Hand-over note after a visit to a coastal research institute.

They want one machine, built to order: a tracked crawler that drives over the bed of a bay and sucks up organic sludge. Divers are slow there and dredgers stir up too much. We deliver one this year, with no repeat planned.

**Site**
- Depth 20 m, salt water, protection IP68.
- Mud with a shear strength down to 2 kPa, with shells, stones and old rope in it.
- The crew wants to set the ground pressure for each site. Over the tracks' footprint it must stay below 1.2 kPa.
- 200 mm clear under the belly.

**Work**
- Drive at 7 m a minute or faster, in parallel lanes, and clear a strip at least 750 mm wide in each pass.
- Deliver 10 m³/h of sludge and water at the hose connection, against 5 m of head.
- Carry 20 kg of instruments on top and 2 kg at the suction inlet.
- If power fails, everything stays where it is.
- If the inlet catches on something, the crew must be able to put it right on deck with hand tools.

**Their boat**
- One davit hook, 500 kg, including any water the crawler brings up.
- Deck space 3.2 m long and 1.5 m wide, with 1.3 m of height under the hook.
- Supply 200 V, three-phase and single-phase, 1,900 W in all. Breakers and the stop button are in their cabinet.
- A 16 mm tether with six power cores and two data pairs.
- A 2 inch discharge hose with a cam-lock coupling.

**Our side**
We are a small welding and machining shop. For a single machine we make no dies or moulds, and two fitters put it together. The institute's own technicians will service it, so they want few kinds of spares.

The designer's answer:

**What 2 kPa mud allows**

I start with the mud, because it sets weight and pull. A track 320 mm wide on a 1,560 mm wheelbase covers 0.5 m². At 2 kPa, the mud under it shears at about 1 kN. On a sprocket of 191 mm pitch radius that is 190 N m, so each track needs that much and has no use for much more.

The pair covers 1.0 m², so 1.2 kPa means less than 1.2 kN of weight in water. Two tanks of 280 mm diameter and 1,360 mm length displace about 80 litres each. Without them the machine would lose 160 litres of lift and some 35 kg of weight, and so press with another 1.2 kN, which alone is the limit. Foam would float it too, but the crew could not adjust it. I choose tanks that take trim water through a plug over each cell. Two bulkheads make three cells of about 25 litres, so the water cannot run to one end. The tanks sit high, and the crawler sinks upright. At 2 bar the 4 mm shell carries 0.2 × 140 / 4 = 7 MPa, and between its bulkheads it buckles only at about 28 bar.

With empty tanks I expect it to be about neutral. Then 90 litres give 880 N, or 0.9 kPa over the footprint. The slats alone, about 26 on the ground, see 2.7 kPa. Mud of 2 kPa bears roughly 10.

**Reaching a wide strip with a small pump**

A fixed head 750 mm wide, with a 10 mm gap along both long sides, has 15,000 mm² of inlet. At 12 m³/h the water enters at 0.2 m/s, too slowly to pick up shells. So I sweep a small nozzle from side to side. Its dish has eight channels in the sole, 20 mm wide and 8 mm high below the screen, so 1,280 mm² in all, where water runs at 2.6 m/s. These also keep the pump from sucking the dish fast: 3.4 kPa over the 128 mm mouth is 44 N, plus entry losses.

The boom slews from 20° right to 55° left and lifts from 10° up to 30° down. The pipe bends down by 65°, so at 25° of lowering its last straight is upright and the dish lies flat. There the dish runs on a 600 mm radius, and its centre covers 730 mm. With the 120 mm screen, that clears 850 mm. The nozzle tube slides by 50 mm in an acetal liner, so the dish follows the ground without the lift drive.

The screen has 18 mm holes, which a bought vortex pump passes easily. Pipe and hoses are 50 mm. In a 46 mm bore, 12 m³/h runs at 2.0 m/s.

**One drive for four axes**

With 2 kg at the nozzle, the lift needs about 55 N m: 4.2 kg at 0.82 m gives 34, and the boom itself the rest. The slew needs only what pushes the dish through sludge; 63 N m gives 105 N there. The tracks need 190 N m. Driving the sprockets directly would take a reducer three times as strong, and so a second kind of drive and of spares. Instead, one sealed drive serves all four places, and each track adds a 15 to 60 tooth chain.

The drive has an 85 mm frameless motor, a size 25 strain wave set, a spring-applied brake and an encoder. At the tracks, 63 × 4 × 0.95 gives 239 N m; I rate it at 235. Speed is 2,400 / 320 = 7.5 rpm, or 0.15 m/s. The lift takes a 160 to 1 set, rated at 67 N m, and its 1 N m brake holds 160.

The rated chain pull is 63 / 0.0305 = 2.1 kN, and 2.6 kN at the peak, against a working load of 3.6 kN. It acts outside the drive's nose, so the output shaft runs in two taper roller bearings with their load centres 52 mm apart. The front one takes about 3.8 kN, a small part of its capacity. Two pressure lip seals with oil between them run on a hard-chromed sleeve, bonded to the shaft.

**Tracks that live in mud**

Steel track chains would be heavy and would rust. I use two toothed polyurethane belts a side, 100 mm wide, with stainless insert nuts, and bolt teak slats across them. All 72 slats are about 30 litres of timber, some 20 kg; aluminium bars of that size would be 82 kg. Wider slats fit the same bolts on softer ground.

A nylon horn inside each slat runs between two acetal rails and keeps the track on in a turn. A polyurethane spring behind the idler is squeezed by 14 mm at 200 N/mm. That is 2.8 kN, or 700 N in each run of belt, and it yields another 16 mm when a stone gets in. Idlers and road wheels are acetal and run wet on stainless axles, so they need no seals.

**What happens when the nozzle catches**

The pipe's last straight is a separate leg. It hangs on an 8 mm pivot and an M3 shear screw 19 mm away. By my estimate the screw shears at about 100 N m, which is 280 to 330 N of drag at the sole, depending on the float. That drag also turns the lift with about 200 N m, more than its brake holds, so the boom first sinks onto the bed or its buffer. The leg then folds back. On deck the crew swings it home and fits a new screw. From the side, the slew brake slips at 80 N m, but the slew drive itself can push with 130 N m at its peak. The boom's 28 × 3 tube has a section modulus of 1,330 mm³ and sees 98 MPa of bending then.

**Making one of each**

Nothing here repays a mould. The frame is sawn 50 × 50 × 3 aluminium tube. It floods through drains and vents, so depth does not change the trim. Plates are laser-cut. Housings and shafts are turned, mostly in two chuckings, with the fits that must run true cut together. Wheels are turned or routed from acetal, which creeps, so the sprockets' bolts clamp through steel sleeves. Long acetal strips are held at one screw and slide at the others.

Welding moves things, so axle bosses are reamed, and the boom's hub bored and keywayed, after welding. Pipe bends have a radius of 150 mm, three diameters. Everything structural in the boom is 316 stainless. Zinc anodes protect the aluminium, and wires bridge the two boom joints.

The lifting hoop is sawn tube too, 60 × 60 × 6 and mitred. I size it for the davit's full 500 kg, doubled for the boat's heave: 9.8 kN on a span of 430 mm bend its beam with 1,055 N m at most. Over 21,250 mm³ that is 50 MPa, and welded 6061 still yields at 80 or more. A bent 50 × 5 tube of 5052 would see 146 MPa, and yields at 65 to 90 beside a weld. Two posts below the hoop share its pull between the upper and lower rails, which see 52 MPa at most; the upper ones alone would see 104. The eye bolt is an M20 for 1,200 kg, as an M16 carries only 700.

Loose on the deck, instruments would slide off on the hook. They bolt to a rack behind it, a 5 mm plate with a grid of 9 mm holes on four posts, clear of the pump's way out. There 20 kg lift the nose by about 3° on the hook. In the water, about 14 litres moved from the rear cells to the front ones balance them.

**Wiring, assembly, service**

A drum on the deck holds the power supply, four servo drivers and the control board. A 20 mm plate leads their 90 W into the drum's base. Every outside cable plugs in below it, so the drum is closed and tested on the bench. The lift's cable and the suction hose keep slack for the whole slew.

The drives are built and leak-tested first, then the track units. These bolt to the frame with eight M10 each. Drum and pump follow, then turret and boom, hoses, and last the tanks. The track units are too heavy for two fitters to lift, so these need a hoist. Six screws and one plug hold a drive in place; chain case, chain, pinion and chain wheel come off first at a track, the turret or the boom at the other two.

**Against the brief**

- Depth 20 m, IP68: seals are rated for 5 bar against 2. Each housing has a test plug; the whole is to be tested in water.
- Ground pressure: 0.9 kPa with 90 litres, about 1.1 with 22 kg of payload, adjustable. Neutral trim is an estimate, to be tested; if the machine comes out heavier, less water goes in.
- Pull in 2 kPa mud: met, 190 of 235 N m. Resistance in a turn is to be tested, and so is how well it keeps parallel lanes by compass and pinger.
- Speed: met for driving, 9 m a minute. Strip: 850 mm wide, but missed at that pace. A sweep there and back takes 150° at 30°/s, so 5 s, and the 120 mm screen may advance only its own width in that time. Clearing the whole strip means about 1.4 m a minute. The slew motor could sweep faster, but 7 m a minute takes 146°/s, which drags the dish over the bed at 1.5 m/s and stirs up the mud. A fixed wide head would keep pace, but at 2.6 m/s its 15,000 mm² swallow 140 m³/h, far more than 1,900 W can pump. Can the institute live with 1.4 m a minute while sucking, and 9 only between lanes?
- Flow: the pump gives 12 m³/h at 7 m, which leaves 2 m for my own pipes. Their loss with sludge has still to be summed before release. To be tested.
- Instruments: met. They bolt to the rack, whose plate sees about 24 MPa under 20 kg, and the lift has 67 N m for about 57 with the boom fully raised.
- Power failure: met, spring-applied brakes on all four drives. They hold 160 N m at the lift against 57, 320 at each track against the 190 that the mud can pass on, and 80 at the slew, which bears no weight on level ground.
- Snag: when driving ahead, the leg folds and needs one new screw; the load at which that shears, up to 1.7 times higher with the boom swung aside, is to be tested. In reverse the leg can't fold, so the controls must raise the boom before backing.
- Stones and rope: the 18 mm screen guards the pump, and a case each chain, but nothing in the model keeps rope off axles and sprockets. Guards for these must be designed before release.
- Belly clearance: met, 257 mm against 200.
- Size: met. 2.83 m with the boom raised ahead, 1.32 m wide, 1.13 m to the eye. On the hook, 6° nose down, it takes about 1.21 of the 1.3 m; that angle is an estimate, so the centre of gravity must be worked out before release.
- Supply: 816 W from the power supply and 750 W at the pump leave 330 W of the 1,900 for losses. That looks too little: at a usual 75% the pump's motor loses 250 W, and at 90% the power supply another 90. The drivers' current must be capped while pumping. To be measured.
- Tether and hose: met, by socket and cam-lock on the rear panel.
- Spares: met, one kind of drive for four axes; inside, only the lift's reducer and the place of its leak probe differ.
- Davit: I aim at 280 kg, or 392 with instruments and 90 litres. Adding up the pieces gives nearer 319, so 431 all up. Frame tubes and suction line bring up some 35 litres more until they drain, and mud comes on top. At nearly 470 kg, the limit of 500, for which the hoop is sized, isn't surely kept. The two sums lie far apart, so the mass must be settled piece by piece before release, and the machine must be weighed.

I accept some weak spots. Dry, it hangs about 6° nose down. The tanks can be trimmed only on deck. The hoop's beam is welded where it bends most, so it needs a proof lift. Turret block and lift bracket are reamed together and must be replaced as a pair.

The model that follows clears the whole strip at 1.4 m a minute, not at 7. We won't release the crawler for building until the institute has answered about the slower pace and all that is due before release, as listed above, is done.

design.py (build123d, millimetres) builds the pieces and their assembly, and ends with product, the parts list, where each made piece names the folder of its shop programs. Its other words: bodies: what moves as one, the first standing still; joins: how the copies of a body hold; joints: a tree, each at 0 in the pose drawn; stops: copies that meet at the end of a range; couples: gears, screws, belts and cables; rolls: how it runs on the floor; springs: their two ends; cables: drawn only; order: each copy with the way it comes from, and how far; show: about six seconds of the product at work; along: threaded on before the wire is fixed; carries: the load of its use; yearly: how many are made in a year; spec: the ratings, loads, sizes and flows of such a product; drives: what moves each axis; tools: tool points with their payload; tolerances: datums, sizes and fits that matter, by piece. Part 1 of 5:

FILE: design.py
"""Twin-track seabed crawler that sucks up sludge at 20 m depth. The front is -y; the idlers' axis lies over y = 0."""
import math
from collections import defaultdict, namedtuple

from build123d import *


UP, DOWN = (Align.CENTER, Align.CENTER, Align.MIN), (Align.CENTER, Align.CENTER, Align.MAX)
X, Y, Z = Vector(1, 0, 0), Vector(0, 1, 0), Vector(0, 0, 1)
COARSE = {3: 0.5, 4: 0.7, 5: 0.8, 6: 1, 8: 1.25, 10: 1.5, 12: 1.75, 16: 2}
CLEAR = {3: 3.4, 4: 4.5, 5: 5.5, 6: 6.6, 8: 9, 10: 11, 12: 13.5, 14: 14.5}
STUD_PITCH = 1.5
LEAD_IN = 0.5
EDGE_BREAK = 0.3  # on the cut edges of plates that a hand meets: large ones are chamfered, small ones tumbled; drawn square
SLIP = 0.04  # comes off a shaft that is pushed into its bore by hand
PRESS = 0.016  # goes onto a ground bearing seat: m5 at 30, and half of it, k5, at 10 and 15
WELD_GAP = 0.4
WASHER, WASHER_M12, WASHER_M14 = (12, 6.4, 1.6), (24, 13, 2.5), (28, 15, 2.5)  # ISO 7089 M6, M12 and M14
LARGE_WASHERS, THICK_WASHER = {5: (15, 5.3, 1), 6: (18, 6.4, 1.6)}, (36, 15, 6)  # ISO 7093, and DIN 7349 M14: they bridge slots
SUNK_HEAD = 2.24  # ISO 10642, in diameters
CORD, GROOVE_W, GROOVE_DEEP = 3.5, 4.8, 2.7  # O-rings, squeezed by a fifth
VENT_THREAD, VENT_PITCH, VENT_L = 13.16, 1.337, 12  # G1/4: each pressure housing has such a plug, for its vacuum test

Shell = namedtuple("Shell", "thread d plug_h")  # of an underwater connector; every cable unplugs at the drum and at its drive
LARGE, SMALL = Shell(25, 32, 60), Shell(16, 20, 48)
SOCKET_STUD, SOCKET_HEX, SOCKET_H, PLUG_WALL = 9, 8, 20, 3
PLUG_H, PLUG_ARM_Z, PLUG_ARM = 44, 34, 40  # the angle plug on a drive

Holes = namedtuple("Holes", "points along d depth pitch blind reamed sunk", defaults=[0])


def plain(points, along, d, depth, reamed=False, sunk=0):
    return Holes(points, along, d, depth, 0, False, reamed, sunk)


def tapped(points, along, d, depth, blind=False, pitch=None):
    return Holes(points, along, d, depth, pitch or COARSE[d], blind, False)


def ring(pcd, count, start=0):
    """Points on a bolt circle."""
    turns = [math.radians(start + 360 * k / count) for k in range(count)]
    return [(pcd / 2 * math.cos(a), pcd / 2 * math.sin(a)) for a in turns]


def level(points, z):
    return [(x, y, z) for x, y in points]


def corners(wide, high):
    return [(i * wide / 2, j * high / 2) for i in (-1, 1) for j in (-1, 1)]


# ---------------------------------------------------------------- tracks
GAUGE = 950
SIDES = {"right": -1, "left": 1}
BELT_PITCH, BELT_TEETH, BELT_W, BELT_T = 20, 216, 100, 8  # ATN20 belt with M6 nuts in every sixth tooth
TOOTH_H, TOOTH_TIP, TOOTH_FLANK, CORD_OVER_LAND = 5, 10, 25, 1.41
BELT_IN = 60  # from the middle of a track to the inner edge of each belt
WHEEL_TEETH = 60
PITCH_R = WHEEL_TEETH * BELT_PITCH / (2 * math.pi)
LAND_R = PITCH_R - CORD_OVER_LAND
TIP_R = LAND_R - TOOTH_H
BACK_R = TIP_R + BELT_T
WHEELBASE = (BELT_TEETH - WHEEL_TEETH) * BELT_PITCH / 2
SLATS, SLAT_L, SLAT_W, SLAT_H, SLAT_EDGE = 36, 320, 40, 33, 2  # wider slats on the same bolts give more area on soft mud
SLAT_PITCH = BELT_TEETH * BELT_PITCH / SLATS
FIRST_SLAT = 28  # along the belt, from the top of the idler
BELT_NUTS = (-37.5, -12.5, 12.5, 37.5)  # the ATN pockets, 25 apart; each slat takes the first and the third
SLAT_BOLTS = [side * (BELT_IN + BELT_W / 2 + x) for side in (-1, 1) for x in BELT_NUTS[::2]]
SLAT_HOLES = [plain([(x, 0, SLAT_H) for x in SLAT_BOLTS + [0]], -Z, CLEAR[6], SLAT_H)]
HORN_D, HORN_H, HORN_TIP = 38, 38, 5  # on the inside of every slat; it runs between the wear rails, 1.5 clear of each and 31 deep
HORN = [(0, 0), (HORN_D, 0, LEAD_IN), (HORN_D, HORN_H, HORN_TIP), (0, HORN_H)]
HORN_HOLES = [tapped([(0, 0, 0)], Z, 6, 29, True)]
FLANGE_BOLT = {6: (14, 10, 6), 8: (18, 13, 8)}  # DIN 6921: flange, across flats, height
AXLE_Z = BACK_R + SLAT_H + FLANGE_BOLT[6][2]

CAP_D, CAP_T = 40, 4  # closes every axle and shaft
END_THREAD = 18

IDLER_D, IDLER_T, IDLER_IN, IDLER_BORE = 369, 30, 120, 25
IDLER_POCKET, IDLER_POCKET_DEEP = (90, 324), 21  # in the inner face
PLATE_STOCK = 2  # acetal plate is sold oversize: idlers and sprockets are faced down by this
RUN_PLAY, END_PLAY = 0.2, 0.5  # acetal on stainless, wet
IDLER_AXLE_D = 35
IDLER_AXLE_END = IDLER_IN + IDLER_T + END_PLAY
IDLER_AXLE = [(0, -IDLER_AXLE_END), (IDLER_BORE - RUN_PLAY, -IDLER_AXLE_END, LEAD_IN), (IDLER_BORE - RUN_PLAY, -IDLER_IN), (IDLER_AXLE_D - SLIP, -IDLER_IN, LEAD_IN),
              (IDLER_AXLE_D - SLIP, IDLER_IN, LEAD_IN), (IDLER_BORE - RUN_PLAY, IDLER_IN), (IDLER_BORE - RUN_PLAY, IDLER_AXLE_END, LEAD_IN), (0, IDLER_AXLE_END)]


def end_threads(low, high):
    return [tapped([(0, 0, low)], Z, 8, END_THREAD, True), tapped([(0, 0, high)], -Z, 8, END_THREAD, True)]


IDLER_AXLE_HOLES = end_threads(-IDLER_AXLE_END, IDLER_AXLE_END)
TAKE_UP, TAKE_UP_PLAY = (-10, 40), 0.6  # the idler goes forward for a long belt, and back until the track slides off sideways
BLOCK, BLOCK_FRONT, BLOCK_BACK = 60, -30, 85  # slides between the track plates and carries the idlers' axle
BLOCK_HOLES = [tapped([(0, BLOCK_BACK, 0)], -Y, 12, BLOCK_BACK - IDLER_AXLE_D / 2 + 2), tapped([(0, 0, BLOCK / 2)], -Z, 8, (BLOCK - IDLER_AXLE_D) / 2 + 1)]
# The tension screw pushes the block by way of a recoil spring, and is set so that its washer stands 3 off the lug: 2.8 kN, or 700 N in each run of belt.
# A stone of 40 mm takes the whole recoil: 6 kN, and 75 MPa in the idlers' axle. All of it lies between the plates
RECOIL_D, RECOIL_BORE, RECOIL_FREE, RECOIL_L, RECOIL_RATE, RECOIL = 50, 17, 100, 86, 200, 16
SEAT_Y, SEAT_T, SEAT_H, SCREW_LIFT = 153, 8, 54, 3
LUG_Y, LUG_T, LUG_H = SEAT_Y + SEAT_T + RECOIL_L, 12, 70
SEAT_SLOT = (SEAT_Y + RECOIL_L - RECOIL_FREE - 1, SEAT_Y + SEAT_T + RECOIL)
SCREW_HEAD_Y = LUG_Y + LUG_T + SCREW_LIFT + WASHER_M12[2]
SPRING_SLEEVE = (16, 13, RECOIL_L + LUG_T + SCREW_LIFT - END_PLAY)  # guides the spring, and keeps the thread off its bore

ROAD_Y = [WHEELBASE / 2 + 240 * k for k in range(-2, 3)]
ROAD_D, ROAD_FLANGE_D, ROAD_BORE, ROAD_W, ROAD_FLANGE_W = 130, 140, 20, 60, 13
ROAD_Z = AXLE_Z - TIP_R + ROAD_D / 2
BOSS_D, BOSS_END = 40, 44.5  # ties the two track plates together at each road axle
ROAD_IN = BOSS_END + END_PLAY
ROAD_AXLE_END = ROAD_IN + ROAD_W + END_PLAY
ROAD_WHEEL = [(ROAD_BORE, 0, LEAD_IN), (ROAD_FLANGE_D, 0, 1), (ROAD_FLANGE_D, ROAD_FLANGE_W, 2), (ROAD_D, ROAD_FLANGE_W), (ROAD_D, ROAD_W, 2), (ROAD_BORE, ROAD_W, LEAD_IN)]
ROAD_WHEEL_HOLES = [plain(level(ring(80, 6), ROAD_W), -Z, 34, ROAD_W)]
ROAD_AXLE = [(0, -ROAD_AXLE_END), (ROAD_BORE - RUN_PLAY, -ROAD_AXLE_END, LEAD_IN), (ROAD_BORE - RUN_PLAY, -BOSS_END), (ROAD_BORE - SLIP, 1 - BOSS_END),
             (ROAD_BORE - SLIP, BOSS_END - 1), (ROAD_BORE - RUN_PLAY, BOSS_END), (ROAD_BORE - RUN_PLAY, ROAD_AXLE_END, LEAD_IN), (0, ROAD_AXLE_END)]
ROAD_AXLE_HOLES = end_threads(-ROAD_AXLE_END, ROAD_AXLE_END)
BOSS_HOLES = [plain([(0, 0, BOSS_END)], -Z, ROAD_BORE, 2 * BOSS_END, True), tapped([(BOSS_D / 2, 0, 0)], -X, 8, (BOSS_D - ROAD_BORE) / 2 + 1)]

PLATE_T, PLATE_GAP, PLATE_LOW, PLATE_TOP, PLATE_CORNER, PLATE_NOSE, PLATE_TAIL = 8, 61, 65, 412, 20, -55, WHEELBASE + 105
PLATE_OUT = PLATE_GAP / 2 + PLATE_T
WEAR_Y, WEAR_Z, WEAR_T, WEAR_CORNER, WEAR_NOTCH = (30, WHEELBASE - 30), (46, 100), 10, 12, 46  # a rail inside each plate guides the whole lower run, up to idler and sprocket
WEAR_SCREWS = [(y, 88) for y in (WEAR_Y[0] + 30, *[y - 120 for y in ROAD_Y], ROAD_Y[-1] + 120, WEAR_Y[1] - 30)]
WEAR_HOLES = [plain([(-WEAR_T / 2, y, z) for y, z in WEAR_SCREWS], X, CLEAR[5], WEAR_T, sunk=SUNK_HEAD * 5)]  # the heads lie flush, out of the horns' way
# Acetal grows by heat and water, 3 at a rail's end. Each rail and guide strip is clamped by one screw near its middle; the others clamp sleeves that slide in slots
STRIP_GROWTH, SLOT_PLAY = 4, 0.6
WEAR_FIXED, WEAR_SLEEVE = WEAR_SCREWS[3], (8, 5.3, PLATE_T + 0.5)
WEAR_SLOTS = [spot for spot in WEAR_SCREWS if spot != WEAR_FIXED]
PLATE_OUTLINE = [(PLATE_NOSE, AXLE_Z - 45), (WEAR_Y[0], PLATE_LOW), (WEAR_Y[1], PLATE_LOW), (WHEELBASE + 20, AXLE_Z - 55), (PLATE_TAIL, AXLE_Z - 55), (PLATE_TAIL, AXLE_Z + 55),
                 (WHEELBASE - 60, AXLE_Z + 55), (1340, PLATE_TOP), (230, PLATE_TOP), (80, AXLE_Z + 45), (PLATE_NOSE, AXLE_Z + 45)]
PLATE_WINDOWS = [(50, 245, 108, 180), (275, 365, 148, 375), (435, 625, 148, 298), (535, 675, 316, 378), (695, 825, 148, 375), (850, 975, 106, 158), (1020, 1150, 346, 380),
                 (1085, 1290, 148, 284), (1250, 1370, 322, 372), (1315, 1505, 108, 174)]  # y from, to, z from, to; mud falls out of these
# A web between the plates runs from ahead of the drive to the tail, over drive and shaft: the chain's peak pull moves the chain wheel 0.3 sideways
WEB_FRONT, WEB_BACK, WEB_T, WEB_HOLE, WEB_HOLES, WEB_PITCH = Vector(850, 350), Vector(1650, 262), 4, 28, 8, 100
WEB_L = round((WEB_BACK - WEB_FRONT).length)
GUIDE_Y, GUIDE_L, GUIDE_H, GUIDE_T, GUIDE_RAMP = 785, 1160, 38, 15, (50, 12)  # carries the upper run between the belts
GUIDE_TOP = AXLE_Z + BACK_R
GUIDE_SCREWS = [(GUIDE_Y + 330 * (k - 1.5), PLATE_TOP - 13) for k in range(4)]
GUIDE_FIXED, GUIDE_SLEEVE = GUIDE_SCREWS[1], (10, 6.4, GUIDE_T + 1)
GUIDE_SLOTS = [spot for spot in GUIDE_SCREWS if spot != GUIDE_FIXED]
GUIDE_HOLES = [plain([(GUIDE_T / 2, *GUIDE_FIXED)], -X, CLEAR[6], GUIDE_T)]
ANODES, ANODE, ANODE_HOLES = [(400, 225), (660, 215)], (110, 40, 20), (-35, 35)  # bare zinc, on a masked seat of each outer plate
DECK_ANODES, TANK_ANODE = [(-140, -150), (140, -150)], (420, 500)  # under the deck for frame and drum, and on each tank's rear saddle

UNIT_BORE, UNIT_BOLTS, UNIT_HOLE, UNIT_FOOT, UNIT_H, UNIT_MID, UNIT_RING, UNIT_RING_H = 35, 130, 16, 15, 34, 19, 46.1, 44.4  # UCFL207 flange unit
UNIT_GRUB_Z, UNIT_GRUBS = UNIT_RING_H - 7, [X.rotate(Axis.Z, turn) for turn in (0, 120)]
UNIT_GRUB = [tapped([tuple(out * UNIT_RING / 2 + Z * UNIT_GRUB_Z)], -out, 8, (UNIT_RING - UNIT_BORE) / 2 + 1) for out in UNIT_GRUBS]
UNIT_TIP, UNIT_NIPPLE = 15.5, (60, 24)  # the grease nipple's angle and height; grease fills the insert, so that depth puts no pressure across its seals
CHAIN_TAKE_UP = 14  # the shaft slides back in slots by more than a pitch, and then two links come out; the idler gives the same way
JACK_LUG, JACK_AT, JACK_L = (20, 30, 18), 9, 60  # a screw in a lug pushes each flange unit back
JACK_TIP = WHEELBASE - UNIT_BOLTS / 2 - UNIT_TIP
JACK_Y = JACK_TIP - JACK_LUG[0]
JACK_HOLES = [tapped([(JACK_LUG[0] / 2, 0, JACK_AT)], -X, 8, JACK_LUG[0])]
SHAFT_D, SHAFT_SHOULDER = 30, 84
SPROCKET_R, SPROCKET_T, SPROCKET_WINDOW, SPROCKET_WINDOWS = LAND_R - 0.05, 25, 100, ring(230, 6)  # two on each drive shaft
SPROCKET_GAP_DEEP, SPROCKET_GAP_PLAY, SPROCKET_GAP_R, FLANK = 8, 1, 3.2, math.tan(math.radians(TOOTH_FLANK))  # the play at each flank lets wet, warm acetal grow under the belt's steel cords
SPROCKET_GAP = (LAND_R - SPROCKET_GAP_DEEP, TOOTH_TIP / 2 + SPROCKET_GAP_PLAY - (SPROCKET_GAP_DEEP - TOOTH_H) * FLANK)  # a corner of its floor
HUB_D, HUB_FLANGE, HUB_L, HUB_PCD, HUB_BOLTS = 50, 104, 35, 82, 6
HUB_SCREWS, HUB_SLEEVE = ring(HUB_PCD, HUB_BOLTS, 30), (14, 8.4, SPROCKET_T)  # the bolts clamp through steel sleeves, as acetal creeps
HUB_FLANGE_T = HUB_L - SPROCKET_T  # the sprocket runs between the two rows of slat bolts
HUB = [(SHAFT_D, 0, LEAD_IN), (HUB_FLANGE, 0, LEAD_IN), (HUB_FLANGE, HUB_FLANGE_T, LEAD_IN), (HUB_D - RUN_PLAY, HUB_FLANGE_T), (HUB_D - RUN_PLAY, HUB_L, 1), (SHAFT_D, HUB_L, LEAD_IN)]
HUB_HOLES = [tapped(level(HUB_SCREWS, 0), Z, 8, HUB_FLANGE_T)]
KEYS = {8: (2, 2, 1.2, 1), 11: (4, 4, 2.5, 1.8), 28: (8, 7, 4, 3.3), 30: (8, 7, 4, 3.3)}  # DIN 6885 by shaft: width, height, depth in shaft and in hub

# ---------------------------------------------------------------- sealed drive, the same at all four axes; z = 0 is its mounting face
POD_FLANGE, POD_FLANGE_T, POD_PCD, POD_BOLTS, NOSE_D, NOSE_L = 152, 12, 138, 6, 84, 94
CAN_D, CAN_BORE, CAN_L, CAN_FLOOR, CAN_PCD, CAN_SCREWS = 124, 104, 156, 10, 114, 6
CAN_WAIST, CAN_COLLAR = 116, 22  # turned down behind the collar that takes its screws
POD_HOLE, POD_PASSAGE = CAN_D + 1, CAN_D + 2  # in one painted plate, and through the two of a welded track frame
RATIOS = {"right": 80, "left": 80, "slew": 80, "lift": 160}  # strain wave sets, size 25, all of the same outer sizes
STRAIN_WAVE_CUP_OD = 85  # circular spline outer diameter, h7
STRAIN_WAVE_CUP_W = 10  # circular spline width
STRAIN_WAVE_CUP_PCD = 75  # its bolt circle
STRAIN_WAVE_CUP_N = 12  # its screws, class 12.9; some makers drill 16 from size 17 up
STRAIN_WAVE_CUP_HOLE = 4.5  # its screw holes
STRAIN_WAVE_CUP_L = 37  # length over all
STRAIN_WAVE_CUP_PD = 63.5  # pitch diameter of the teeth
STRAIN_WAVE_CUP_BOSS = 40  # output boss diameter
STRAIN_WAVE_CUP_BORE = 20  # output boss bore, H7
STRAIN_WAVE_CUP_BPCD = 30  # output bolt circle
STRAIN_WAVE_CUP_BN = 8  # output screws
STRAIN_WAVE_CUP_BHOLE = 4.5  # output screw holes
STRAIN_WAVE_CUP_P = 5.2  # how far the input hub stands above the circular spline
STRAIN_WAVE_CUP_HUB = 25.1  # input hub diameter
STRAIN_WAVE_CUP_SHAFT = 11  # motor shaft bore, H7
STRAIN_WAVE_CUP_KEY = 4  # keyway width; 0: held by set screws alone
STRAIN_WAVE_CUP_KH = 1.8  # keyway depth in the hub
STRAIN_WAVE_CUP_SET = 4  # set screws in the hub, two at 90 degrees
SPLINE_D, CUP_BOSS, CUP_BORE, WAVE_BORE = STRAIN_WAVE_CUP_OD, STRAIN_WAVE_CUP_BOSS, STRAIN_WAVE_CUP_BORE, STRAIN_WAVE_CUP_SHAFT
SPLINE_SCREWS, CUP_SCREWS = ring(STRAIN_WAVE_CUP_PCD, STRAIN_WAVE_CUP_N), ring(STRAIN_WAVE_CUP_BPCD, STRAIN_WAVE_CUP_BN)
WAVE_L, CUP_BOSS_T = STRAIN_WAVE_CUP_W + STRAIN_WAVE_CUP_P, 0.084 * STRAIN_WAVE_CUP_PD
SPLINE_Z, SPIGOT_Z, CUP_ROOM, CLAMP_T = -24, -27, 66, 3
CUP_Z = SPLINE_Z + STRAIN_WAVE_CUP_L - WAVE_L
BEARINGS = {"6002": (15, 32, 9, 20.4), "6000": (10, 26, 8, 15.1)}  # bore, outside, width, inner ring
# Two taper roller bearings 32006 stand back to back, with their load centres 52 apart. The end bolt clamps hub, sleeve, cones and spacer against the shaft's shoulder;
# the spacer is ground to give 0.02 of preload, so that the chain's rated pull moves the flexspline's teeth less than 0.02 off centre
OUT_D, RACE_D, CONE_W, RACE_W, RACEWAY, CONE_RIB = 30, 55, 17, 13, (44.2, 51.6), 43
OUT_SEAT, RACE_BACKS, RACE_SHOULDER = RACE_D - 0.02, (29, 54), 48  # the outer races are pressed in, N7, from each side of a shoulder
CONE_SPACER = [(OUT_D + 0.1, RACE_BACKS[0]), (OUT_D + 6, RACE_BACKS[0], 0.3), (OUT_D + 6, RACE_BACKS[1], 0.3), (OUT_D + 0.1, RACE_BACKS[1])]
SEAL_W, SEAL_GRIP, SEALS = 7, 0.3, ((62, 72), (72, 87))  # DIN 3760: outside, seat; the sea presses each onto its shoulder, and oil stands between the two
OIL_Z = 83
STUB_D, STUB_Z, STUB_END, STUB_KEY = 28, 108, 137.5, 28  # slew and lift take two keys: 50 MPa on their flanks at 63 N m, 103 at 130; a pinion takes one
SLEEVE_D, SLEEVE_Z = 35, RACE_BACKS[1] + CONE_W  # the lips run on a hard-chromed sleeve, which is bonded on after the bearings
SEAL_SLEEVE = [(STUB_D, SLEEVE_Z), (SLEEVE_D, SLEEVE_Z, 0.3), (SLEEVE_D, STUB_Z, 1), (STUB_D, STUB_Z, 0.3)]
SLEEVE_CORD, SLEEVE_GROOVE = 1.5, (30.3, 100, 2.1)  # root, from, width: an O-ring in its bore, near the wet end, keeps the sea from creeping under it
EXCLUDER_D, EXCLUDER_BORE, EXCLUDER_Z, EXCLUDER_SKIRT, EXCLUDER_T, EXCLUDER_HUB = 92, SLEEVE_D - 0.09, NOSE_L + 1, 7, 4, 44  # turns with the shaft, and caps the nose with a gap full of grease
EXCLUDER = [(EXCLUDER_BORE, EXCLUDER_Z, LEAD_IN), (NOSE_D + 1, EXCLUDER_Z), (NOSE_D + 1, EXCLUDER_Z - EXCLUDER_SKIRT), (EXCLUDER_D, EXCLUDER_Z - EXCLUDER_SKIRT, LEAD_IN), (EXCLUDER_D, EXCLUDER_Z + EXCLUDER_T, 1),
            (EXCLUDER_HUB, EXCLUDER_Z + EXCLUDER_T), (EXCLUDER_HUB, STUB_Z - END_PLAY, LEAD_IN), (EXCLUDER_BORE, STUB_Z - END_PLAY)]
TIE_PCD, TIE_SCREWS, LEAD_R, LEAD_HOLE = 95, 4, 36.5, 8
NOSE = [(SPLINE_D, SPIGOT_Z, LEAD_IN), (CAN_BORE - 0.1, SPIGOT_Z, 1), (CAN_BORE - 0.1, 0), (POD_FLANGE, 0, LEAD_IN), (POD_FLANGE, POD_FLANGE_T, 1), (NOSE_D, POD_FLANGE_T, -3), (NOSE_D, NOSE_L, 1),
        (SEALS[1][0], NOSE_L, LEAD_IN), SEALS[1], (SEALS[0][0], SEALS[1][1], LEAD_IN), SEALS[0], (OUT_SEAT, SEALS[0][1], LEAD_IN), (OUT_SEAT, RACE_BACKS[1]), (RACE_SHOULDER, RACE_BACKS[1]),
        (RACE_SHOULDER, RACE_BACKS[0]), (OUT_SEAT, RACE_BACKS[0]), (OUT_SEAT, 0, LEAD_IN), (CUP_ROOM, 0), (CUP_ROOM, SPLINE_Z, LEAD_IN), (SPLINE_D, SPLINE_Z)]
NOSE_GROOVE = (CAN_BORE - 0.1 - 2 * GROOVE_DEEP, -9.5, GROOVE_W)  # root, from, width
NOSE_HOLES = [plain(level(ring(POD_PCD, POD_BOLTS), POD_FLANGE_T), -Z, CLEAR[6], POD_FLANGE_T), plain(level(ring(CAN_PCD, CAN_SCREWS, 30), POD_FLANGE_T), -Z, CLEAR[5], POD_FLANGE_T),
              tapped(level(SPLINE_SCREWS, SPLINE_Z), Z, 4, 8, True), tapped(level(ring(TIE_PCD, TIE_SCREWS, 45), SPIGOT_Z), Z, 4, 10.5, True),
              tapped([(NOSE_D / 2, 0, OIL_Z)], -X, 6, (NOSE_D - SEALS[0][0]) / 2 + 1)]
CAN = [(0, -CAN_L), (CAN_WAIST, -CAN_L, 2), (CAN_WAIST, -CAN_COLLAR - (CAN_D - CAN_WAIST) / 2), (CAN_D, -CAN_COLLAR), (CAN_D, 0, LEAD_IN), (CAN_BORE, 0, 1), (CAN_BORE, CAN_FLOOR - CAN_L, -2), (0, CAN_FLOOR - CAN_L)]
CAN_VENT = (0, -30)
CAN_HOLES = [tapped(level(ring(CAN_PCD, CAN_SCREWS, 30), 0), -Z, 5, 10, True), tapped([(LEAD_R, 0, -CAN_L)], Z, LARGE.thread, CAN_FLOOR, pitch=STUD_PITCH),
             tapped([(*CAN_VENT, -CAN_L)], Z, VENT_THREAD, CAN_FLOOR, pitch=VENT_PITCH)]
CAN_PROBE_R = 42  # a leak probe sticks on the can's floor, at its lowest side
OUTPUT = [(0, CUP_Z - 3), (CUP_BORE - SLIP, CUP_Z - 3, LEAD_IN), (CUP_BORE - SLIP, CUP_Z), (CUP_BOSS, CUP_Z, LEAD_IN), (CUP_BOSS, RACE_BACKS[0] - CONE_W, LEAD_IN),
          (OUT_D + PRESS, RACE_BACKS[0] - CONE_W), (OUT_D + PRESS, SLEEVE_Z - 1, 0.3), (STUB_D - SLIP, SLEEVE_Z - 1), (STUB_D - SLIP, STUB_END, 1), (0, STUB_END)]
OUTPUT_KEY = (STUB_D, STUB_Z + STUB_KEY / 2 + 0.2, STUB_KEY)  # shaft, middle, length
OUTPUT_END = [tapped([(0, 0, STUB_END)], -Z, 8, END_THREAD, True)]
OUTPUT_HOLES = [tapped(level(CUP_SCREWS, CUP_Z), Z, 4, 9, True)]
STATOR_D, STATOR_BORE, STACK, WINDING, WINDING_RIM, AIR_GAP, ROTOR_BORE, SLOTS, POLES = 85, 63, 13, 5.5, 2.2, 0.6, 51, 18, 20  # frameless motor 85 x 13
STACK_Z, HOUSING_FLOOR, HOUSING_END, LID_T, LID_SPIGOT = -72, -40, -83, 10, 2
# The front bearing locates rotor and wave generator both ways: its outer ring between shoulder and retainer, its inner ring between shoulder and spacer
WAVE_Z, WAVE_SPACER, FRONT_BORE = SPLINE_Z - WAVE_L, (19, 15.1, 3), 27
FRONT_BEARING, REAR_BEARING = WAVE_Z - WAVE_SPACER[2] - BEARINGS["6002"][2], -89
RETAINER_D, RETAINER_T, RETAINER_SCREWS = 50, 3, ring(42, 3)
RETAINER_HOLES = [tapped(level(RETAINER_SCREWS, RETAINER_T), -Z, 3, RETAINER_T)]
FRONT_SEAT, REAR_SEAT = (BEARINGS[size][0] + PRESS / 2 for size in ("6002", "6000"))
WAVE_SPRING = (25.6, 21, 1)  # behind the rear bearing: 2 high when free, and drawn flat
MOTOR_D = CAN_BORE - 0.4
GLUE = 0.05
HOUSING = [(STATOR_D + GLUE, HOUSING_END, LEAD_IN), (MOTOR_D, HOUSING_END, LEAD_IN), (MOTOR_D, SPIGOT_Z, LEAD_IN), (SPLINE_D, SPIGOT_Z, LEAD_IN), (SPLINE_D, HOUSING_FLOOR), (FRONT_BORE, HOUSING_FLOOR),
           (FRONT_BORE, FRONT_BEARING + BEARINGS["6002"][2]), (BEARINGS["6002"][1], FRONT_BEARING + BEARINGS["6002"][2]), (BEARINGS["6002"][1], FRONT_BEARING, LEAD_IN), (STATOR_D - 2.4, FRONT_BEARING),
           (STATOR_D - 2.4, STACK_Z + STACK), (STATOR_D + GLUE, STACK_Z + STACK)]
HOUSING_HOLES = [plain(level(ring(TIE_PCD, TIE_SCREWS, 45), z), inward, CLEAR[4], (SPIGOT_Z - HOUSING_END) / 2) for z, inward in ((HOUSING_END, Z), (SPIGOT_Z, -Z))]
HOUSING_HOLES += [plain(level(RETAINER_SCREWS, HOUSING_FLOOR), -Z, CLEAR[3], HOUSING_FLOOR - FRONT_BEARING)]
BRAKE_Z = HOUSING_END - LID_T
BRAKE_D, BRAKE_L, BRAKE_PCD, BRAKE_FLANGE, BRAKE_DISC, BRAKE_HUB, BRAKE_HUB_L, BRAKE_BORE = 56, 32, 48, 3, 5, 14, 10, 8  # spring-applied, 1 N m; its disc floats on the splined hub, and is drawn in one with it
BRAKE_SCREWS = ring(BRAKE_PCD, 3, 60)
MOTOR_LID = [(21, BRAKE_Z), (MOTOR_D, BRAKE_Z, 1), (MOTOR_D, HOUSING_END, LEAD_IN), (STATOR_D, HOUSING_END), (STATOR_D, HOUSING_END + LID_SPIGOT, LEAD_IN),
             (BEARINGS["6000"][1], HOUSING_END + LID_SPIGOT, LEAD_IN), (BEARINGS["6000"][1], REAR_BEARING - WAVE_SPRING[2]), (21, REAR_BEARING - WAVE_SPRING[2])]
# The leads of stator, Hall sensors, brake and encoder end in a socket on the motor's lid; the bulkhead socket's pigtail, 200 long, plugs in there before the can slides on
LEAD_SOCKET, LEAD_PLUG, LEAD_AT, LEAD_EARS, LEAD_EAR_T, LEAD_SCREWS = (26, 11, 10), (23, 8, 14), -39.5, 40, 3, (-16.5, 16.5)
MOTOR_LID_HOLES = [plain(level(ring(TIE_PCD, TIE_SCREWS, 45), BRAKE_Z), Z, CLEAR[4], LID_T), plain([(LEAD_R, 0, BRAKE_Z)], Z, LEAD_HOLE, LID_T + LID_SPIGOT),
                   tapped(level(BRAKE_SCREWS, BRAKE_Z), Z, 3, LID_T + LID_SPIGOT), tapped([(x, LEAD_AT, BRAKE_Z) for x in LEAD_SCREWS], Z, 3, 6, True)]
MAGNET_D, MAGNET_T, MAGNET_Z = 6, 2.5, -124.5  # magnetised across; on the rotor shaft's end, 2 from the encoder chip
ENCODER_D, ENCODER_GAP, ENCODER_PLUG, PCB_T, PCB_HOLE = 60, 5, (24, 0), 1.6, 3.2
ENCODER_Z = BRAKE_Z - BRAKE_L - ENCODER_GAP - PCB_T
ROTOR_FLANGE, ROTOR_END = STACK_Z + STACK + 4, SPLINE_Z - 0.5
ROTOR_SHAFT = [(0, MAGNET_Z), (BRAKE_BORE - SLIP, MAGNET_Z, 0.3), (BRAKE_BORE - SLIP, BRAKE_Z - BRAKE_FLANGE), (REAR_SEAT, BRAKE_Z - BRAKE_FLANGE, 0.3),
               (REAR_SEAT, REAR_BEARING + BEARINGS["6000"][2]), (14, REAR_BEARING + BEARINGS["6000"][2]), (14, STACK_Z - 2, -1), (ROTOR_BORE - GLUE, STACK_Z - 2, LEAD_IN),
               (ROTOR_BORE - GLUE, STACK_Z + STACK + 2), (ROTOR_BORE + 4, STACK_Z + STACK + 2), (ROTOR_BORE + 4, ROTOR_FLANGE, LEAD_IN), (WAVE_SPACER[0], ROTOR_FLANGE), (WAVE_SPACER[0], FRONT_BEARING),
               (FRONT_SEAT, FRONT_BEARING), (FRONT_SEAT, WAVE_Z - END_PLAY, LEAD_IN), (WAVE_BORE - SLIP, WAVE_Z - END_PLAY), (WAVE_BORE - SLIP, ROTOR_END, LEAD_IN), (0, ROTOR_END)]
ROTOR_KEYS = [(WAVE_BORE, WAVE_Z + 7, 10), (BRAKE_BORE, BRAKE_Z - BRAKE_FLANGE - 5.5, 8)]
ROTOR_HOLES = [tapped([(0, 0, ROTOR_END)], -Z, 3, 8, True)]
END_WASHER = (15, 3.2, 1.5)  # clamps wave generator, spacer and front bearing against the shaft's shoulder

# ---------------------------------------------------------------- final chain drive, 08B; behind its guard
CHAIN_PITCH, CHAIN_LINKS, ROLLER_D, CHAIN_INSIDE, CHAIN_W, LINK_H, CHAIN_TOOTH_T = 12.7, 138, 8.51, 7.75, 17, 11.8, 7.2
PINION_TEETH, PINION_HUB, PINION_L, CHAIN_WHEEL_TEETH, CHAIN_WHEEL_HUB = 15, 45, 30, 60, 60
PINION_R, CHAIN_WHEEL_R = (CHAIN_PITCH / 2 / math.sin(math.pi / n) for n in (PINION_TEETH, CHAIN_WHEEL_TEETH))
CHAIN_C = 630
for _ in range(8):  # the distance at which the links close
    CHAIN_LEAN = math.asin((CHAIN_WHEEL_R - PINION_R) / CHAIN_C)
    CHAIN_WRAP = CHAIN_WHEEL_TEETH * (0.5 + CHAIN_LEAN / math.pi)
    CHAIN_RUN = (CHAIN_LINKS - CHAIN_WRAP - PINION_TEETH * (0.5 - CHAIN_LEAN / math.pi)) / 2
    CHAIN_C = CHAIN_RUN * CHAIN_PITCH / math.cos(CHAIN_LEAN)
POD_Z = 255
POD_Y = WHEELBASE - math.sqrt(CHAIN_C ** 2 - (POD_Z - AXLE_Z) ** 2)
CHAIN_SLOPE = math.degrees(math.atan2(AXLE_Z - POD_Z, WHEELBASE - POD_Y))
CHAIN_TOP, CHAIN_BOTTOM = CHAIN_SLOPE + 90 + math.degrees(CHAIN_LEAN), CHAIN_SLOPE - 90 - math.degrees(CHAIN_LEAN)
SHAFT_TURN = 90 + math.degrees(FIRST_SLAT / PITCH_R)
FIRST_PIN = (CHAIN_RUN + (CHAIN_TOP - SHAFT_TURN) * CHAIN_WHEEL_TEETH / 360) % 1
PINION_TURN = CHAIN_BOTTOM - (FIRST_PIN - 2 * CHAIN_RUN - CHAIN_WRAP) * 360 / PINION_TEETH
CHAIN_AT = PLATE_OUT + STUB_Z + CHAIN_TOOTH_T / 2
SHAFT_IN, SHAFT_OUT = END_PLAY - SHAFT_SHOULDER - HUB_L, CHAIN_AT + CHAIN_TOOTH_T / 2 - END_PLAY
CHAIN_WHEEL_L = SHAFT_OUT + END_PLAY - SHAFT_SHOULDER - HUB_L
DRIVE_SHAFT = [(0, SHAFT_IN), (SHAFT_D - SLIP, SHAFT_IN, LEAD_IN), (SHAFT_D - SLIP, -SHAFT_SHOULDER), (UNIT_BORE - 0.02, -SHAFT_SHOULDER, LEAD_IN), (UNIT_BORE - 0.02, SHAFT_SHOULDER, LEAD_IN),
               (SHAFT_D - SLIP, SHAFT_SHOULDER), (SHAFT_D - SLIP, SHAFT_OUT, LEAD_IN), (0, SHAFT_OUT)]
# Two opposed keys in each seat. The outer ones run out square at the shaft's end: 76 MPa on their flanks in the chain wheel at 235 N m, 97 at 300
HUB_KEY, WHEEL_KEY = 28, 63
HUB_KEY_AT, WHEEL_KEY_AT = (SHAFT_IN - SHAFT_SHOULDER) / 2, SHAFT_OUT - WHEEL_KEY / 2
DRIVE_SHAFT_KEYS = [(SHAFT_D, HUB_KEY_AT, HUB_KEY), (SHAFT_D, WHEEL_KEY_AT + KEYS[SHAFT_D][0] / 2, WHEEL_KEY + KEYS[SHAFT_D][0])]
DRIVE_SHAFT_HOLES = end_threads(SHAFT_IN, SHAFT_OUT)
GUARD_AT, GUARD_T, GUARD_R, GUARD_HOLE = 166, 2, (54, 148), 52
RIM_H, RIM_INSET, RIM_DRAIN, RIM_DRAIN_AT = 30, 3, 8, 60  # guard, rim and back plate box the greased chain in; a gap in the rim drains it
RIM_R, BACK_AT = [r - RIM_INSET for r in GUARD_R], GUARD_AT - RIM_H - GUARD_T
GUARD_POSTS, GUARD_POST_D, GUARD_POST_WALL = [(1050, 250), (1325, 200), (1325, 280)], 16, 4
GUARD_POST_L = BACK_AT - PLATE_OUT

# ---------------------------------------------------------------- main frame
TUBE, TUBE_WALL, DRAIN, VENT = 50, 3, 8, 6  # the tubes flood through drains and lose their air through vents, so that depth does not change the trim
FRAME_W, FRAME_FRONT, FRAME_LOW, FRAME_H = 520, -275, 257, 195
FRAME_L = 1900
FRAME_TOP, FRAME_MID, FRAME_REAR = FRAME_LOW + FRAME_H, FRAME_LOW + FRAME_H / 2, FRAME_FRONT + FRAME_L
CROSS_BAR_L, FRAME_POST_L = FRAME_W - 2 * TUBE, FRAME_H - 2 * TUBE
STATIONS = (480, 1200)  # cross bars, outriggers and tank posts
RAIL_HOLES, TUBE_DRAIN = ([plain([(x, 0, -TUBE / 2) for x in row], Z, DRAIN, TUBE_WALL), plain([(x, TUBE / 2, TUBE / 2 - TUBE_WALL - 4) for x in row], -Y, VENT, TUBE_WALL)] for row in ((-800, 0, 800), (0,)))
FRAME_POST_HOLES = [plain([(end * (FRAME_POST_L / 2 - 12), 0, -TUBE / 2) for end in (-1, 1)], Z, VENT, TUBE_WALL)]
PAD, PAD_T, PAD_BOLTS = 120, 10, corners(88, 56)  # each track unit bolts on by two outriggers; the pads meet bare, in jointing paste, and so are bonded
OUTRIGGER_L = GAUGE / 2 + BOSS_END - FRAME_W / 2 - 2 * PAD_T
PLATE_HOLES = [tapped([(PLATE_T / 2, y, z) for y, z in GUIDE_SCREWS + GUARD_POSTS + [(y, z + dz) for y, z in ANODES for dz in ANODE_HOLES]
                       + [(POD_Y + y, POD_Z + z) for y, z in ring(POD_PCD, POD_BOLTS, 90)]], -X, 6, PLATE_T), plain([(PLATE_T / 2, *WEAR_FIXED)], -X, CLEAR[5], PLATE_T)]
DECK_T, DECK_INSET, DECK_REAR = 8, 8, 1240
DECK_Z = FRAME_TOP + DECK_T
DECK_WINDOWS = [(0, 1035, 380, 240), (0, 580, 380, 110), (-148, 790, 54, 200), (148, 790, 54, 200)]  # x, y, wide, long
DECK_WAYS, DECK_WAY_D, GROMMET_BORE, GROMMET_LIP = [(-180, 195), (180, 195), (160, 10)], 42, 24, 3  # for cables; their plugs pass before the slit grommets go in
CAGE_TUBE, CAGE_WALL, CAGE_X, CAGE_Y, CAGE_TOP = 25, 2, 232, (-120, 245), 1015
CAGE_POST_L, CAGE_BAR_L, CAGE_SIDE_L = CAGE_TOP - CAGE_TUBE - DECK_Z, 2 * CAGE_X + CAGE_TUBE, CAGE_Y[1] - CAGE_Y[0] - CAGE_TUBE
CAGE_POST_HOLES = [plain([(end * (CAGE_POST_L / 2 - 20), 0, -CAGE_TUBE / 2) for end in (-1, 1)], Z, 5, CAGE_WALL)]
LAMP_Y, LAMP_D, LAMP_L, LAMP_DROP = 155, 80, 90, 52
LAMP_THREAD = [tapped([(LAMP_DROP, 0, 0)], -X, 8, 14)]
LAMP_SLEEVE = (14, CLEAR[8], CAGE_TUBE)  # welded through the tube and dressed flush, for the lamp's screw to clamp on
CAGE_DRAIN = [plain([(0, 0, -CAGE_TUBE / 2)], Z, 5, CAGE_WALL)]
CAGE_SIDE_HOLES = CAGE_DRAIN + [plain([(LAMP_Y - sum(CAGE_Y) / 2, 0, CAGE_TUBE / 2)], -Z, LAMP_SLEEVE[0], CAGE_TUBE)]
REST_D, REST_WALL, REST_Z, REST_L = 25, 2, 848, 2 * CAGE_X - CAGE_TUBE  # between the rear posts; the slack suction hose slides on it, clear of the drum's sensors
REST_HOLES = [plain([(0, 0, -REST_D / 2)], Z, 5, REST_WALL + 1)]
HOOP_TUBE, HOOP_WALL, HOOP_X, HOOP_Y, HOOP_H = 60, 6, 215, 790, 500  # carries the lifting eye; the crawler hangs 6 degrees nose down when dry, and level with water in the tanks' rear cells
HOOP_BEAM_L, HOOP_POST_L = 2 * HOOP_X + HOOP_TUBE, HOOP_H + HOOP_TUBE / 2  # along their longest sides
HOOP_BEAM_HOLES = [plain([(x, -HOOP_TUBE / 2, 0) for x in (-120, 120)], Y, VENT, HOOP_WALL)]
HOOP_POST_HOLES = [plain([(30, 0, -HOOP_TUBE / 2)], Z, DRAIN, HOOP_WALL)]
EYE_BLOCK, EYE_TOP = 48, 95  # the block is as wide as the beam's bore, so that its fillets lie over the walls; its top is measured from the beam's centre line
EYE_HOLES = [tapped([(0, 0, EYE_TOP)], -Z, 20, 36, True, 2.5)]  # for a DIN 580 eye bolt
RACK_W, RACK_L, RACK_T, RACK_PITCH, RACK_Y, RACK_POST_L = 510, 280, 5, 50, (1320, 1560), 250  # instruments bolt to it; it stands on the upper rails, over the discharge hose
RACK_POST_HOLES = [plain([(end * (RACK_POST_L / 2 - 20), 0, -CAGE_TUBE / 2) for end in (-1, 1)], Z, 5, CAGE_WALL)]
PANEL_W, PANEL_H, PANEL_T = 300, 150, 8  # takes the tether and the discharge hose
PANEL_Y = FRAME_REAR - TUBE / 2
COUPLING_AT, COUPLING_BOLTS, SOCKET_AT, SOCKET_BOLTS = (70, 90), corners(64, 64), (-80, 90), corners(44, 44)
TETHER_TAIL_D, TETHER_TAIL_L = 39, 80  # the tether socket's back is potted onto its cable, whose plug passes the panel's hole first
TOW_X, TOW_L, TOW_H, TOW_T, TOW_EYE = -110, 50, 40, 10, 30  # a stocking grip hangs the tether on this lug, and spares its plug
GRIP_L, GRIP_REACH, GRIP_DIP, GRIP_SIDE, THIMBLE_T = 130, 200, 20, 11, 10
SHELF_W, SHELF_L, SHELF_T, SHELF_CLIP = 290, 40, 8, 27  # behind each lower cross bar, for the cables' clips
SHELF_Z, SHELF_SCREWS = FRAME_LOW + TUBE, {"right": -115, "tether": -50, "pump": 40, "left": 115}
SHELF_HOLES = [tapped([(x, SHELF_CLIP, 0) for x in SHELF_SCREWS.values()], -Z, 5, SHELF_T)]
P_CLIP_W, P_CLIP_WALL, P_CLIP_LEGS, P_CLIP_SCREW = 12, 2.3, 1.6, {12: 13.5, 16: 14.5}
PANEL_HOLES = [tapped([(x + dx, z + dz, PANEL_T / 2) for (x, z), bolts in ((COUPLING_AT, COUPLING_BOLTS), (SOCKET_AT, SOCKET_BOLTS)) for dx, dz in bolts], -Z, 6, PANEL_T)]

# ---------------------------------------------------------------- ballast tanks
TANK_D, TANK_WALL, TANK_X, TANK_Z, TANK_FRONT, TANK_L = 280, 4, 488, 660, 160, 1360  # between its bulkheads the shell buckles at 28 bar
HEAD_H, HEAD_KNUCKLE, HEAD_CROWN, HEAD_WALL, HEAD_LAP = 48, 22, 900, 5, 8  # the skirt laps over the shell, and stands as a rim round each end
HEAD_R = (TANK_D + WELD_GAP) / 2 + HEAD_WALL
SHELL_L, TANK_Y = TANK_L - 2 * (HEAD_H - HEAD_LAP), TANK_FRONT + TANK_L / 2
PORTS = (370, 990, 1410)  # one over each cell, which is filled and siphoned through it
PORT_D, PORT_H, PORT_THREAD, PORT_PITCH, PORT_WAY = 40, 18, 26.44, 1.814, 25  # G3/4
SHELL_HOLES = [plain([(0, y - TANK_Y, TANK_D / 2) for y in PORTS], -Z, PORT_WAY, TANK_WALL + 1)]
PORT_HOLES = [tapped([(0, 0, PORT_H)], -Z, PORT_THREAD, PORT_H, pitch=PORT_PITCH)]
PLUG_THREAD = 16
BULKHEADS, BULKHEAD_T = (610, 1070), 3  # three tight cells of 25 litres, so that the trim water cannot run to one end
TANK_POST_X, TANK_POST_L, TANK_POST_T, SADDLE_T, SADDLE_LOW, SADDLE_ARC, SADDLE_BOLTS = 220, 185, 20, 10, 478, (190, 295), (505, 610)  # two saddles under each tank
SADDLE_Y = [y + (TANK_POST_T + SADDLE_T) / 2 for y in STATIONS]
SADDLE_HOLES = [tapped([(TANK_ANODE[0] + x, SADDLE_T / 2, TANK_ANODE[1]) for x in ANODE_HOLES], -Y, 6, SADDLE_T)]
TANK_POST_HOLES = [plain([(z - DECK_Z - TANK_POST_L / 2, 0, TANK_POST_T / 2) for z in SADDLE_BOLTS], -Z, CLEAR[10], TANK_POST_T)]

# ---------------------------------------------------------------- electronics drum; z = 0 is the outer face of base and lid
DRUM_Y, DRUM_D, DRUM_BORE, DRUM_SEAT, DRUM_L = 310, 260, 248, 250, 220
END_D, END_FLANGE, END_FLOOR, END_SPIGOT, END_ROOM, DRUM_PCD, DRUM_WINDOW = 296, 12, 16, 30, 230, 278, 236
DRUM_TOP = DECK_Z + DRUM_L + 2 * END_FLANGE
TIE_ROD_L, DRUM_SHIFT = 255, 155
DRUM_RODS, DRUM_SCREWS = ring(DRUM_PCD, 4, -22.5), ring(DRUM_PCD, 4, 22.5)
DRUM_SHELL = [(DRUM_SEAT, 0, 1), (DRUM_D, 0, LEAD_IN), (DRUM_D, DRUM_L, LEAD_IN), (DRUM_SEAT, DRUM_L, 1), (DRUM_SEAT, DRUM_L - 20), (DRUM_BORE, DRUM_L - 22), (DRUM_BORE, 22), (DRUM_SEAT, 20)]
DRUM_END = [(0, 0), (END_D, 0, 1), (END_D, END_FLANGE, LEAD_IN), (DRUM_SEAT - 0.1, END_FLANGE), (DRUM_SEAT - 0.1, END_SPIGOT, 1), (END_ROOM, END_SPIGOT, LEAD_IN), (END_ROOM, END_FLOOR, -2), (0, END_FLOOR)]
DRUM_GROOVE = (DRUM_SEAT - 0.1 - 2 * GROOVE_DEEP, 19, GROOVE_W)
DRIVER, DRIVER_X, DRIVER_Z, DRIVER_SCREWS, DRIVER_FOOT = (40, 75, 26), (-66, -22, 22, 66), 85, (-33, 33), 2.5
DRIVE_PORTS, PUMP_PORT, TETHER_PORT = [(x, -40) for x in (-72, -24, 24, 72)], (30, 88), (-25, 88)
LAMP_PORTS, HOME_PORTS = [(-48, -88), (48, -88)], {"slew": (-16, -92), "lift": (16, -92)}
DRUM_SOCKETS = {"Drive": (LARGE, DRIVE_PORTS), "Power": (LARGE, [PUMP_PORT, TETHER_PORT]), "Small": (SMALL, LAMP_PORTS + list(HOME_PORTS.values()))}
# The chassis leads 90 W from supply and drivers into the base and the sea, at 0.14 K/W; its milled foot stands in heat paste on a masked seat
CHASSIS_W, CHASSIS_H, CHASSIS_T, CHASSIS_FOOT, CHASSIS_EAR = 180, 150, 20, 216, 13
CHASSIS_SCREWS = [(x, CHASSIS_T / 2) for x in (-100, 100)]
TRAY_W, TRAY_Y, TRAY_T, TRAY_SCREWS = 170, (-78, 68), 3, [(x, CHASSIS_T / 2) for x in (-60, 60)]  # on top of the chassis: board and terminals lie open when the lid is off
TRAY_TOP = CHASSIS_H + TRAY_T
SUPPLY, SUPPLY_Z, SUPPLY_SCREWS = (170, 108, 58), 85, corners(88, 94)
SUPPLY_THREADS = [tapped(level(SUPPLY_SCREWS, 0), Z, 4, 8)]
EARTH_AT, TAG_L, TAG_T = (-58, 86), 18, 1  # the base stands bare on a bare ring of the deck, in jointing paste: that earths the frame, and joins the drum to its anodes
STRIP, STRIP_FOOT, STRIP_Y, STRIP_SCREWS = (104, 22, 20), 5, 48, (-46, 46)
CONTROL, CONTROL_Y, CONTROL_SCREWS, CONTROL_GAP = (150, 70), -42, corners(140, 36), 5
CONTROL_PLUGS = {"supply": (-52, 28), "tether": (-25, 28), "pinger": (-8, 28), "compass": (12, 28), "leak probe": (50, 28), "right drivers": (-66, 0), "left drivers": (66, 0),
                 "right lamp": (-45, -28), "depth gauge": (-20, -28), "left lamp": (45, -28), "slew home": (-2, -28), "lift home": (20, -28), "drive probes": (31, 28)}
PROBE, PROBE_AT = (36, 12, 5), (0, 44)  # finds water on the drum's floor

CHASSIS_HOLES = [plain(level(CHASSIS_SCREWS, CHASSIS_EAR), -Z, CLEAR[5], CHASSIS_EAR), tapped(level(TRAY_SCREWS, CHASSIS_H), -Z, 5, 11, True),
                 plain([(x, 0, SUPPLY_Z + z) for x, z in SUPPLY_SCREWS], Y, CLEAR[4], CHASSIS_T), tapped([(x, 0, DRIVER_Z + z) for x in DRIVER_X for z in DRIVER_SCREWS], Y, 3, 7, True)]
TRAY_HOLES = [tapped(level([(x, STRIP_Y) for x in STRIP_SCREWS] + [(x, CONTROL_Y + y) for x, y in CONTROL_SCREWS], TRAY_T), -Z, 3, TRAY_T)]
BASE_HOLES = [tapped(level(DRUM_RODS + DRUM_SCREWS, 0), Z, 8, END_FLANGE), tapped(level(CHASSIS_SCREWS + [EARTH_AT], END_FLOOR), -Z, 5, 9, True),
              *[tapped(level(points, 0), Z, shell.thread, END_FLOOR, pitch=STUD_PITCH) for shell, points in DRUM_SOCKETS.values()]]
VENT_AT = (55, 88)  # this plug is also opened before the lid goes on or off
LID_JACKS, LID_JACK_L, LID_JACK_GAP = ring(256, 3, 90), 25, 0.5  # three screws press on the shell's rim and lift the lid's O-ring out of it
COMPASS, COMPASS_AT, COMPASS_FOOT, COMPASS_SCREWS = (160, 105, 92), (12, -3), 6, corners(176, 70)
PINGER_AT, PINGER_D, PINGER_H, GAUGE_AT, GAUGE_D, GAUGE_H, SENSOR_THREAD = (-50, 86), 58, 105, (-52, -86), 40, 62, 20


def flipped(points):
    """The lid lies upside down."""
    return [(x, -y, 0) for x, y in points]


LID_HOLES = [plain(flipped(DRUM_RODS), Z, CLEAR[8], END_FLANGE), plain(flipped([COMPASS_AT]), Z, 12, END_FLOOR), tapped(flipped([PINGER_AT, GAUGE_AT]), Z, SENSOR_THREAD, END_FLOOR, pitch=STUD_PITCH),
             tapped(flipped([(COMPASS_AT[0] + x, COMPASS_AT[1] + y) for x, y in COMPASS_SCREWS]), Z, 5, 8, True), tapped(flipped(LID_JACKS), Z, 5, END_FLANGE),
             tapped(flipped([VENT_AT]), Z, VENT_THREAD, END_FLOOR, pitch=VENT_PITCH)]

# ---------------------------------------------------------------- suction line, 50 mm
PIPE_D, PIPE_WALL, HOSE_D, CUFF_D, CUFF_L = 50, 2, 60, 66, 45
PUMP_Y, PUMP_FOOT, PUMP_FOOT_T, PUMP_PCD, PUMP_MOTOR = 770, 200, 12, 176, 145
VOLUTE_D, VOLUTE_Z, VOLUTE_H, VOLUTE_WALL, PUMP_NECK, OUTLET_X, OUTLET_Y = 200, 205, 76, 6, 14, 62, 170
PUMP_TOP, PUMP_THREAD, PUMP_PITCH = VOLUTE_Z + VOLUTE_H + PUMP_NECK, 59.61, 2.309  # G2
PUMP_LEAD = (-40, 85, 120)
PUMP_HOLES = [tapped(level(ring(PUMP_PCD, 4), 0), Z, 8, PUMP_FOOT_T), tapped([(0, 0, PUMP_TOP)], -Z, PUMP_THREAD, PUMP_NECK + VOLUTE_WALL, pitch=PUMP_PITCH)]
ELBOW_D, ELBOW_H, ELBOW_ARM = 76, 52, 55
SLEW_Y, SLEW, SLEW_RANGE, LIFT_RANGE = -85, 25, (-45, 30), (-10, 30)
LIFT_Z = 672
TURRET_L, TURRET_TAIL, TURRET_X, TURRET_T, TURRET_SCREWS = 130, 125, (-25, 35), 30, (-34, 34)  # keyed on the slew shaft
# Two dowels take the boom's moment off the bracket's two bolts. Block and bracket are bolted together, drilled and reamed in one pass, and stay a pair;
# the dowels are pressed into both, and are drifted out from the block's far side
DOWEL_D, DOWEL_L, DOWEL_SEAT, TURRET_DOWELS = 8, 30, 7.98, (-54, 54)
# Bearings and gear teeth carry no current: the turret has an anode of its own, and a bonding wire bridges each of the two joints.
# Block, bracket, fork, nose and can meet bare, in jointing paste
TURRET_ANODE, BOND_DECK, BOND_BLOCK, BOND_BRACKET, BOND_ARM = 50, (110, SLEW_Y), -35, (-60, -62), (70, 0)
TURRET_Z = DECK_Z + STUB_Z
# Slew and lift meet a buffer just outside each end of their ranges. At each start the lift is raised to its home switch, then the slew turns right to its own;
# the motor's next index pulse is the zero. Stops and switches
OVERRUN, BUFFER_D, BUFFER_H, BUFFER_STUD = 1.5, 25, 15, 16
SLEW_ENDS, LIFT_ENDS = ((low - OVERRUN, high + OVERRUN) for low, high in (SLEW_RANGE, LIFT_RANGE))
# Each switch stands in a plain hole between two nuts, which set its gap; its cable unplugs at its tail
SWITCH_D, SWITCH_PITCH, SWITCH_L, SWITCH_HOLE, SWITCH_GAP, SWITCH_PROUD, SWITCH_NUT = 12, 1, 52, 12.5, 2, 8, (18, 6)
SWITCH_PLUG_D, SWITCH_PLUG_L, SWITCH_PLUG_GRIP, SWITCH_ARM, SWITCH_ARM_Z = 16, 16, 8, 26, 9
PIN_R, PIN_D, PIN_SEAT, PIN_L = 100, 30, 25, STUB_Z - 8  # hangs from the turret's tail
STOP_PIN = [(0, -PIN_L), (PIN_D, -PIN_L, 1), (PIN_D, 0, LEAD_IN), (PIN_SEAT - SLIP, 0), (PIN_SEAT - SLIP, TURRET_T - END_PLAY, LEAD_IN), (0, TURRET_T - END_PLAY)]
STOP_PIN_HOLES = [tapped([(0, 0, TURRET_T - END_PLAY)], -Z, 8, END_THREAD, True)]
DECK_LUG, DECK_LUG_AT = (20, 30, 38), 24
STOP_LUG_HOLES = [tapped([(DECK_LUG[0] / 2, 0, DECK_LUG_AT)], -X, 8, DECK_LUG[0])]
SWITCH_LUG_HOLES = [plain([(DECK_LUG[0] / 2, 0, DECK_LUG_AT)], -X, SWITCH_HOLE, DECK_LUG[0])]
TURRET_HOLES = [plain([(0, 0, TURRET_T)], -Z, STUB_D, TURRET_T, True), plain([(0, PIN_R, TURRET_T)], -Z, PIN_SEAT, TURRET_T, True), tapped([(TURRET_X[0], y, TURRET_T / 2) for y in TURRET_SCREWS], X, 10, 18, True),
                tapped([(TURRET_X[1], TURRET_ANODE + y, TURRET_T / 2) for y in ANODE_HOLES], -X, 6, 10, True), tapped([(TURRET_X[1], BOND_BLOCK, TURRET_T / 2)], -X, 5, 9, True)]
TURRET_DOWEL_HOLES = [plain([(TURRET_X[0], y, TURRET_T / 2) for y in TURRET_DOWELS], X, DOWEL_SEAT, TURRET_X[1] - TURRET_X[0], True)]
BRACKET_T, BRACKET_R, BRACKET_EAR = 10, 80, (104, 60)
BRACKET_FOOT = TURRET_Z - LIFT_Z
BRACKET_HOLES = [tapped([(BRACKET_T / 2, y, z) for y, z in ring(POD_PCD, POD_BOLTS)], -X, 6, BRACKET_T), tapped([(BRACKET_T / 2, *BOND_BRACKET)], -X, 5, BRACKET_T)]
BRACKET_DOWEL_HOLES = [plain([(-BRACKET_T / 2, y, BRACKET_FOOT + TURRET_T / 2) for y in TURRET_DOWELS], X, DOWEL_SEAT, BRACKET_T, True)]
BOOM_HUB_D, BOOM_HUB_L, ARM_T, ARM_AT = PIPE_D, 30, 10, 10  # the hub lies on the boom tube, as the pipe does
BOOM_HUB = [(STUB_D, 0, LEAD_IN), (BOOM_HUB_D, 0, LEAD_IN), (BOOM_HUB_D, BOOM_HUB_L, 1), (STUB_D, BOOM_HUB_L, LEAD_IN)]
BOOM_X = TURRET_X[0] - BRACKET_T - STUB_Z - ARM_AT
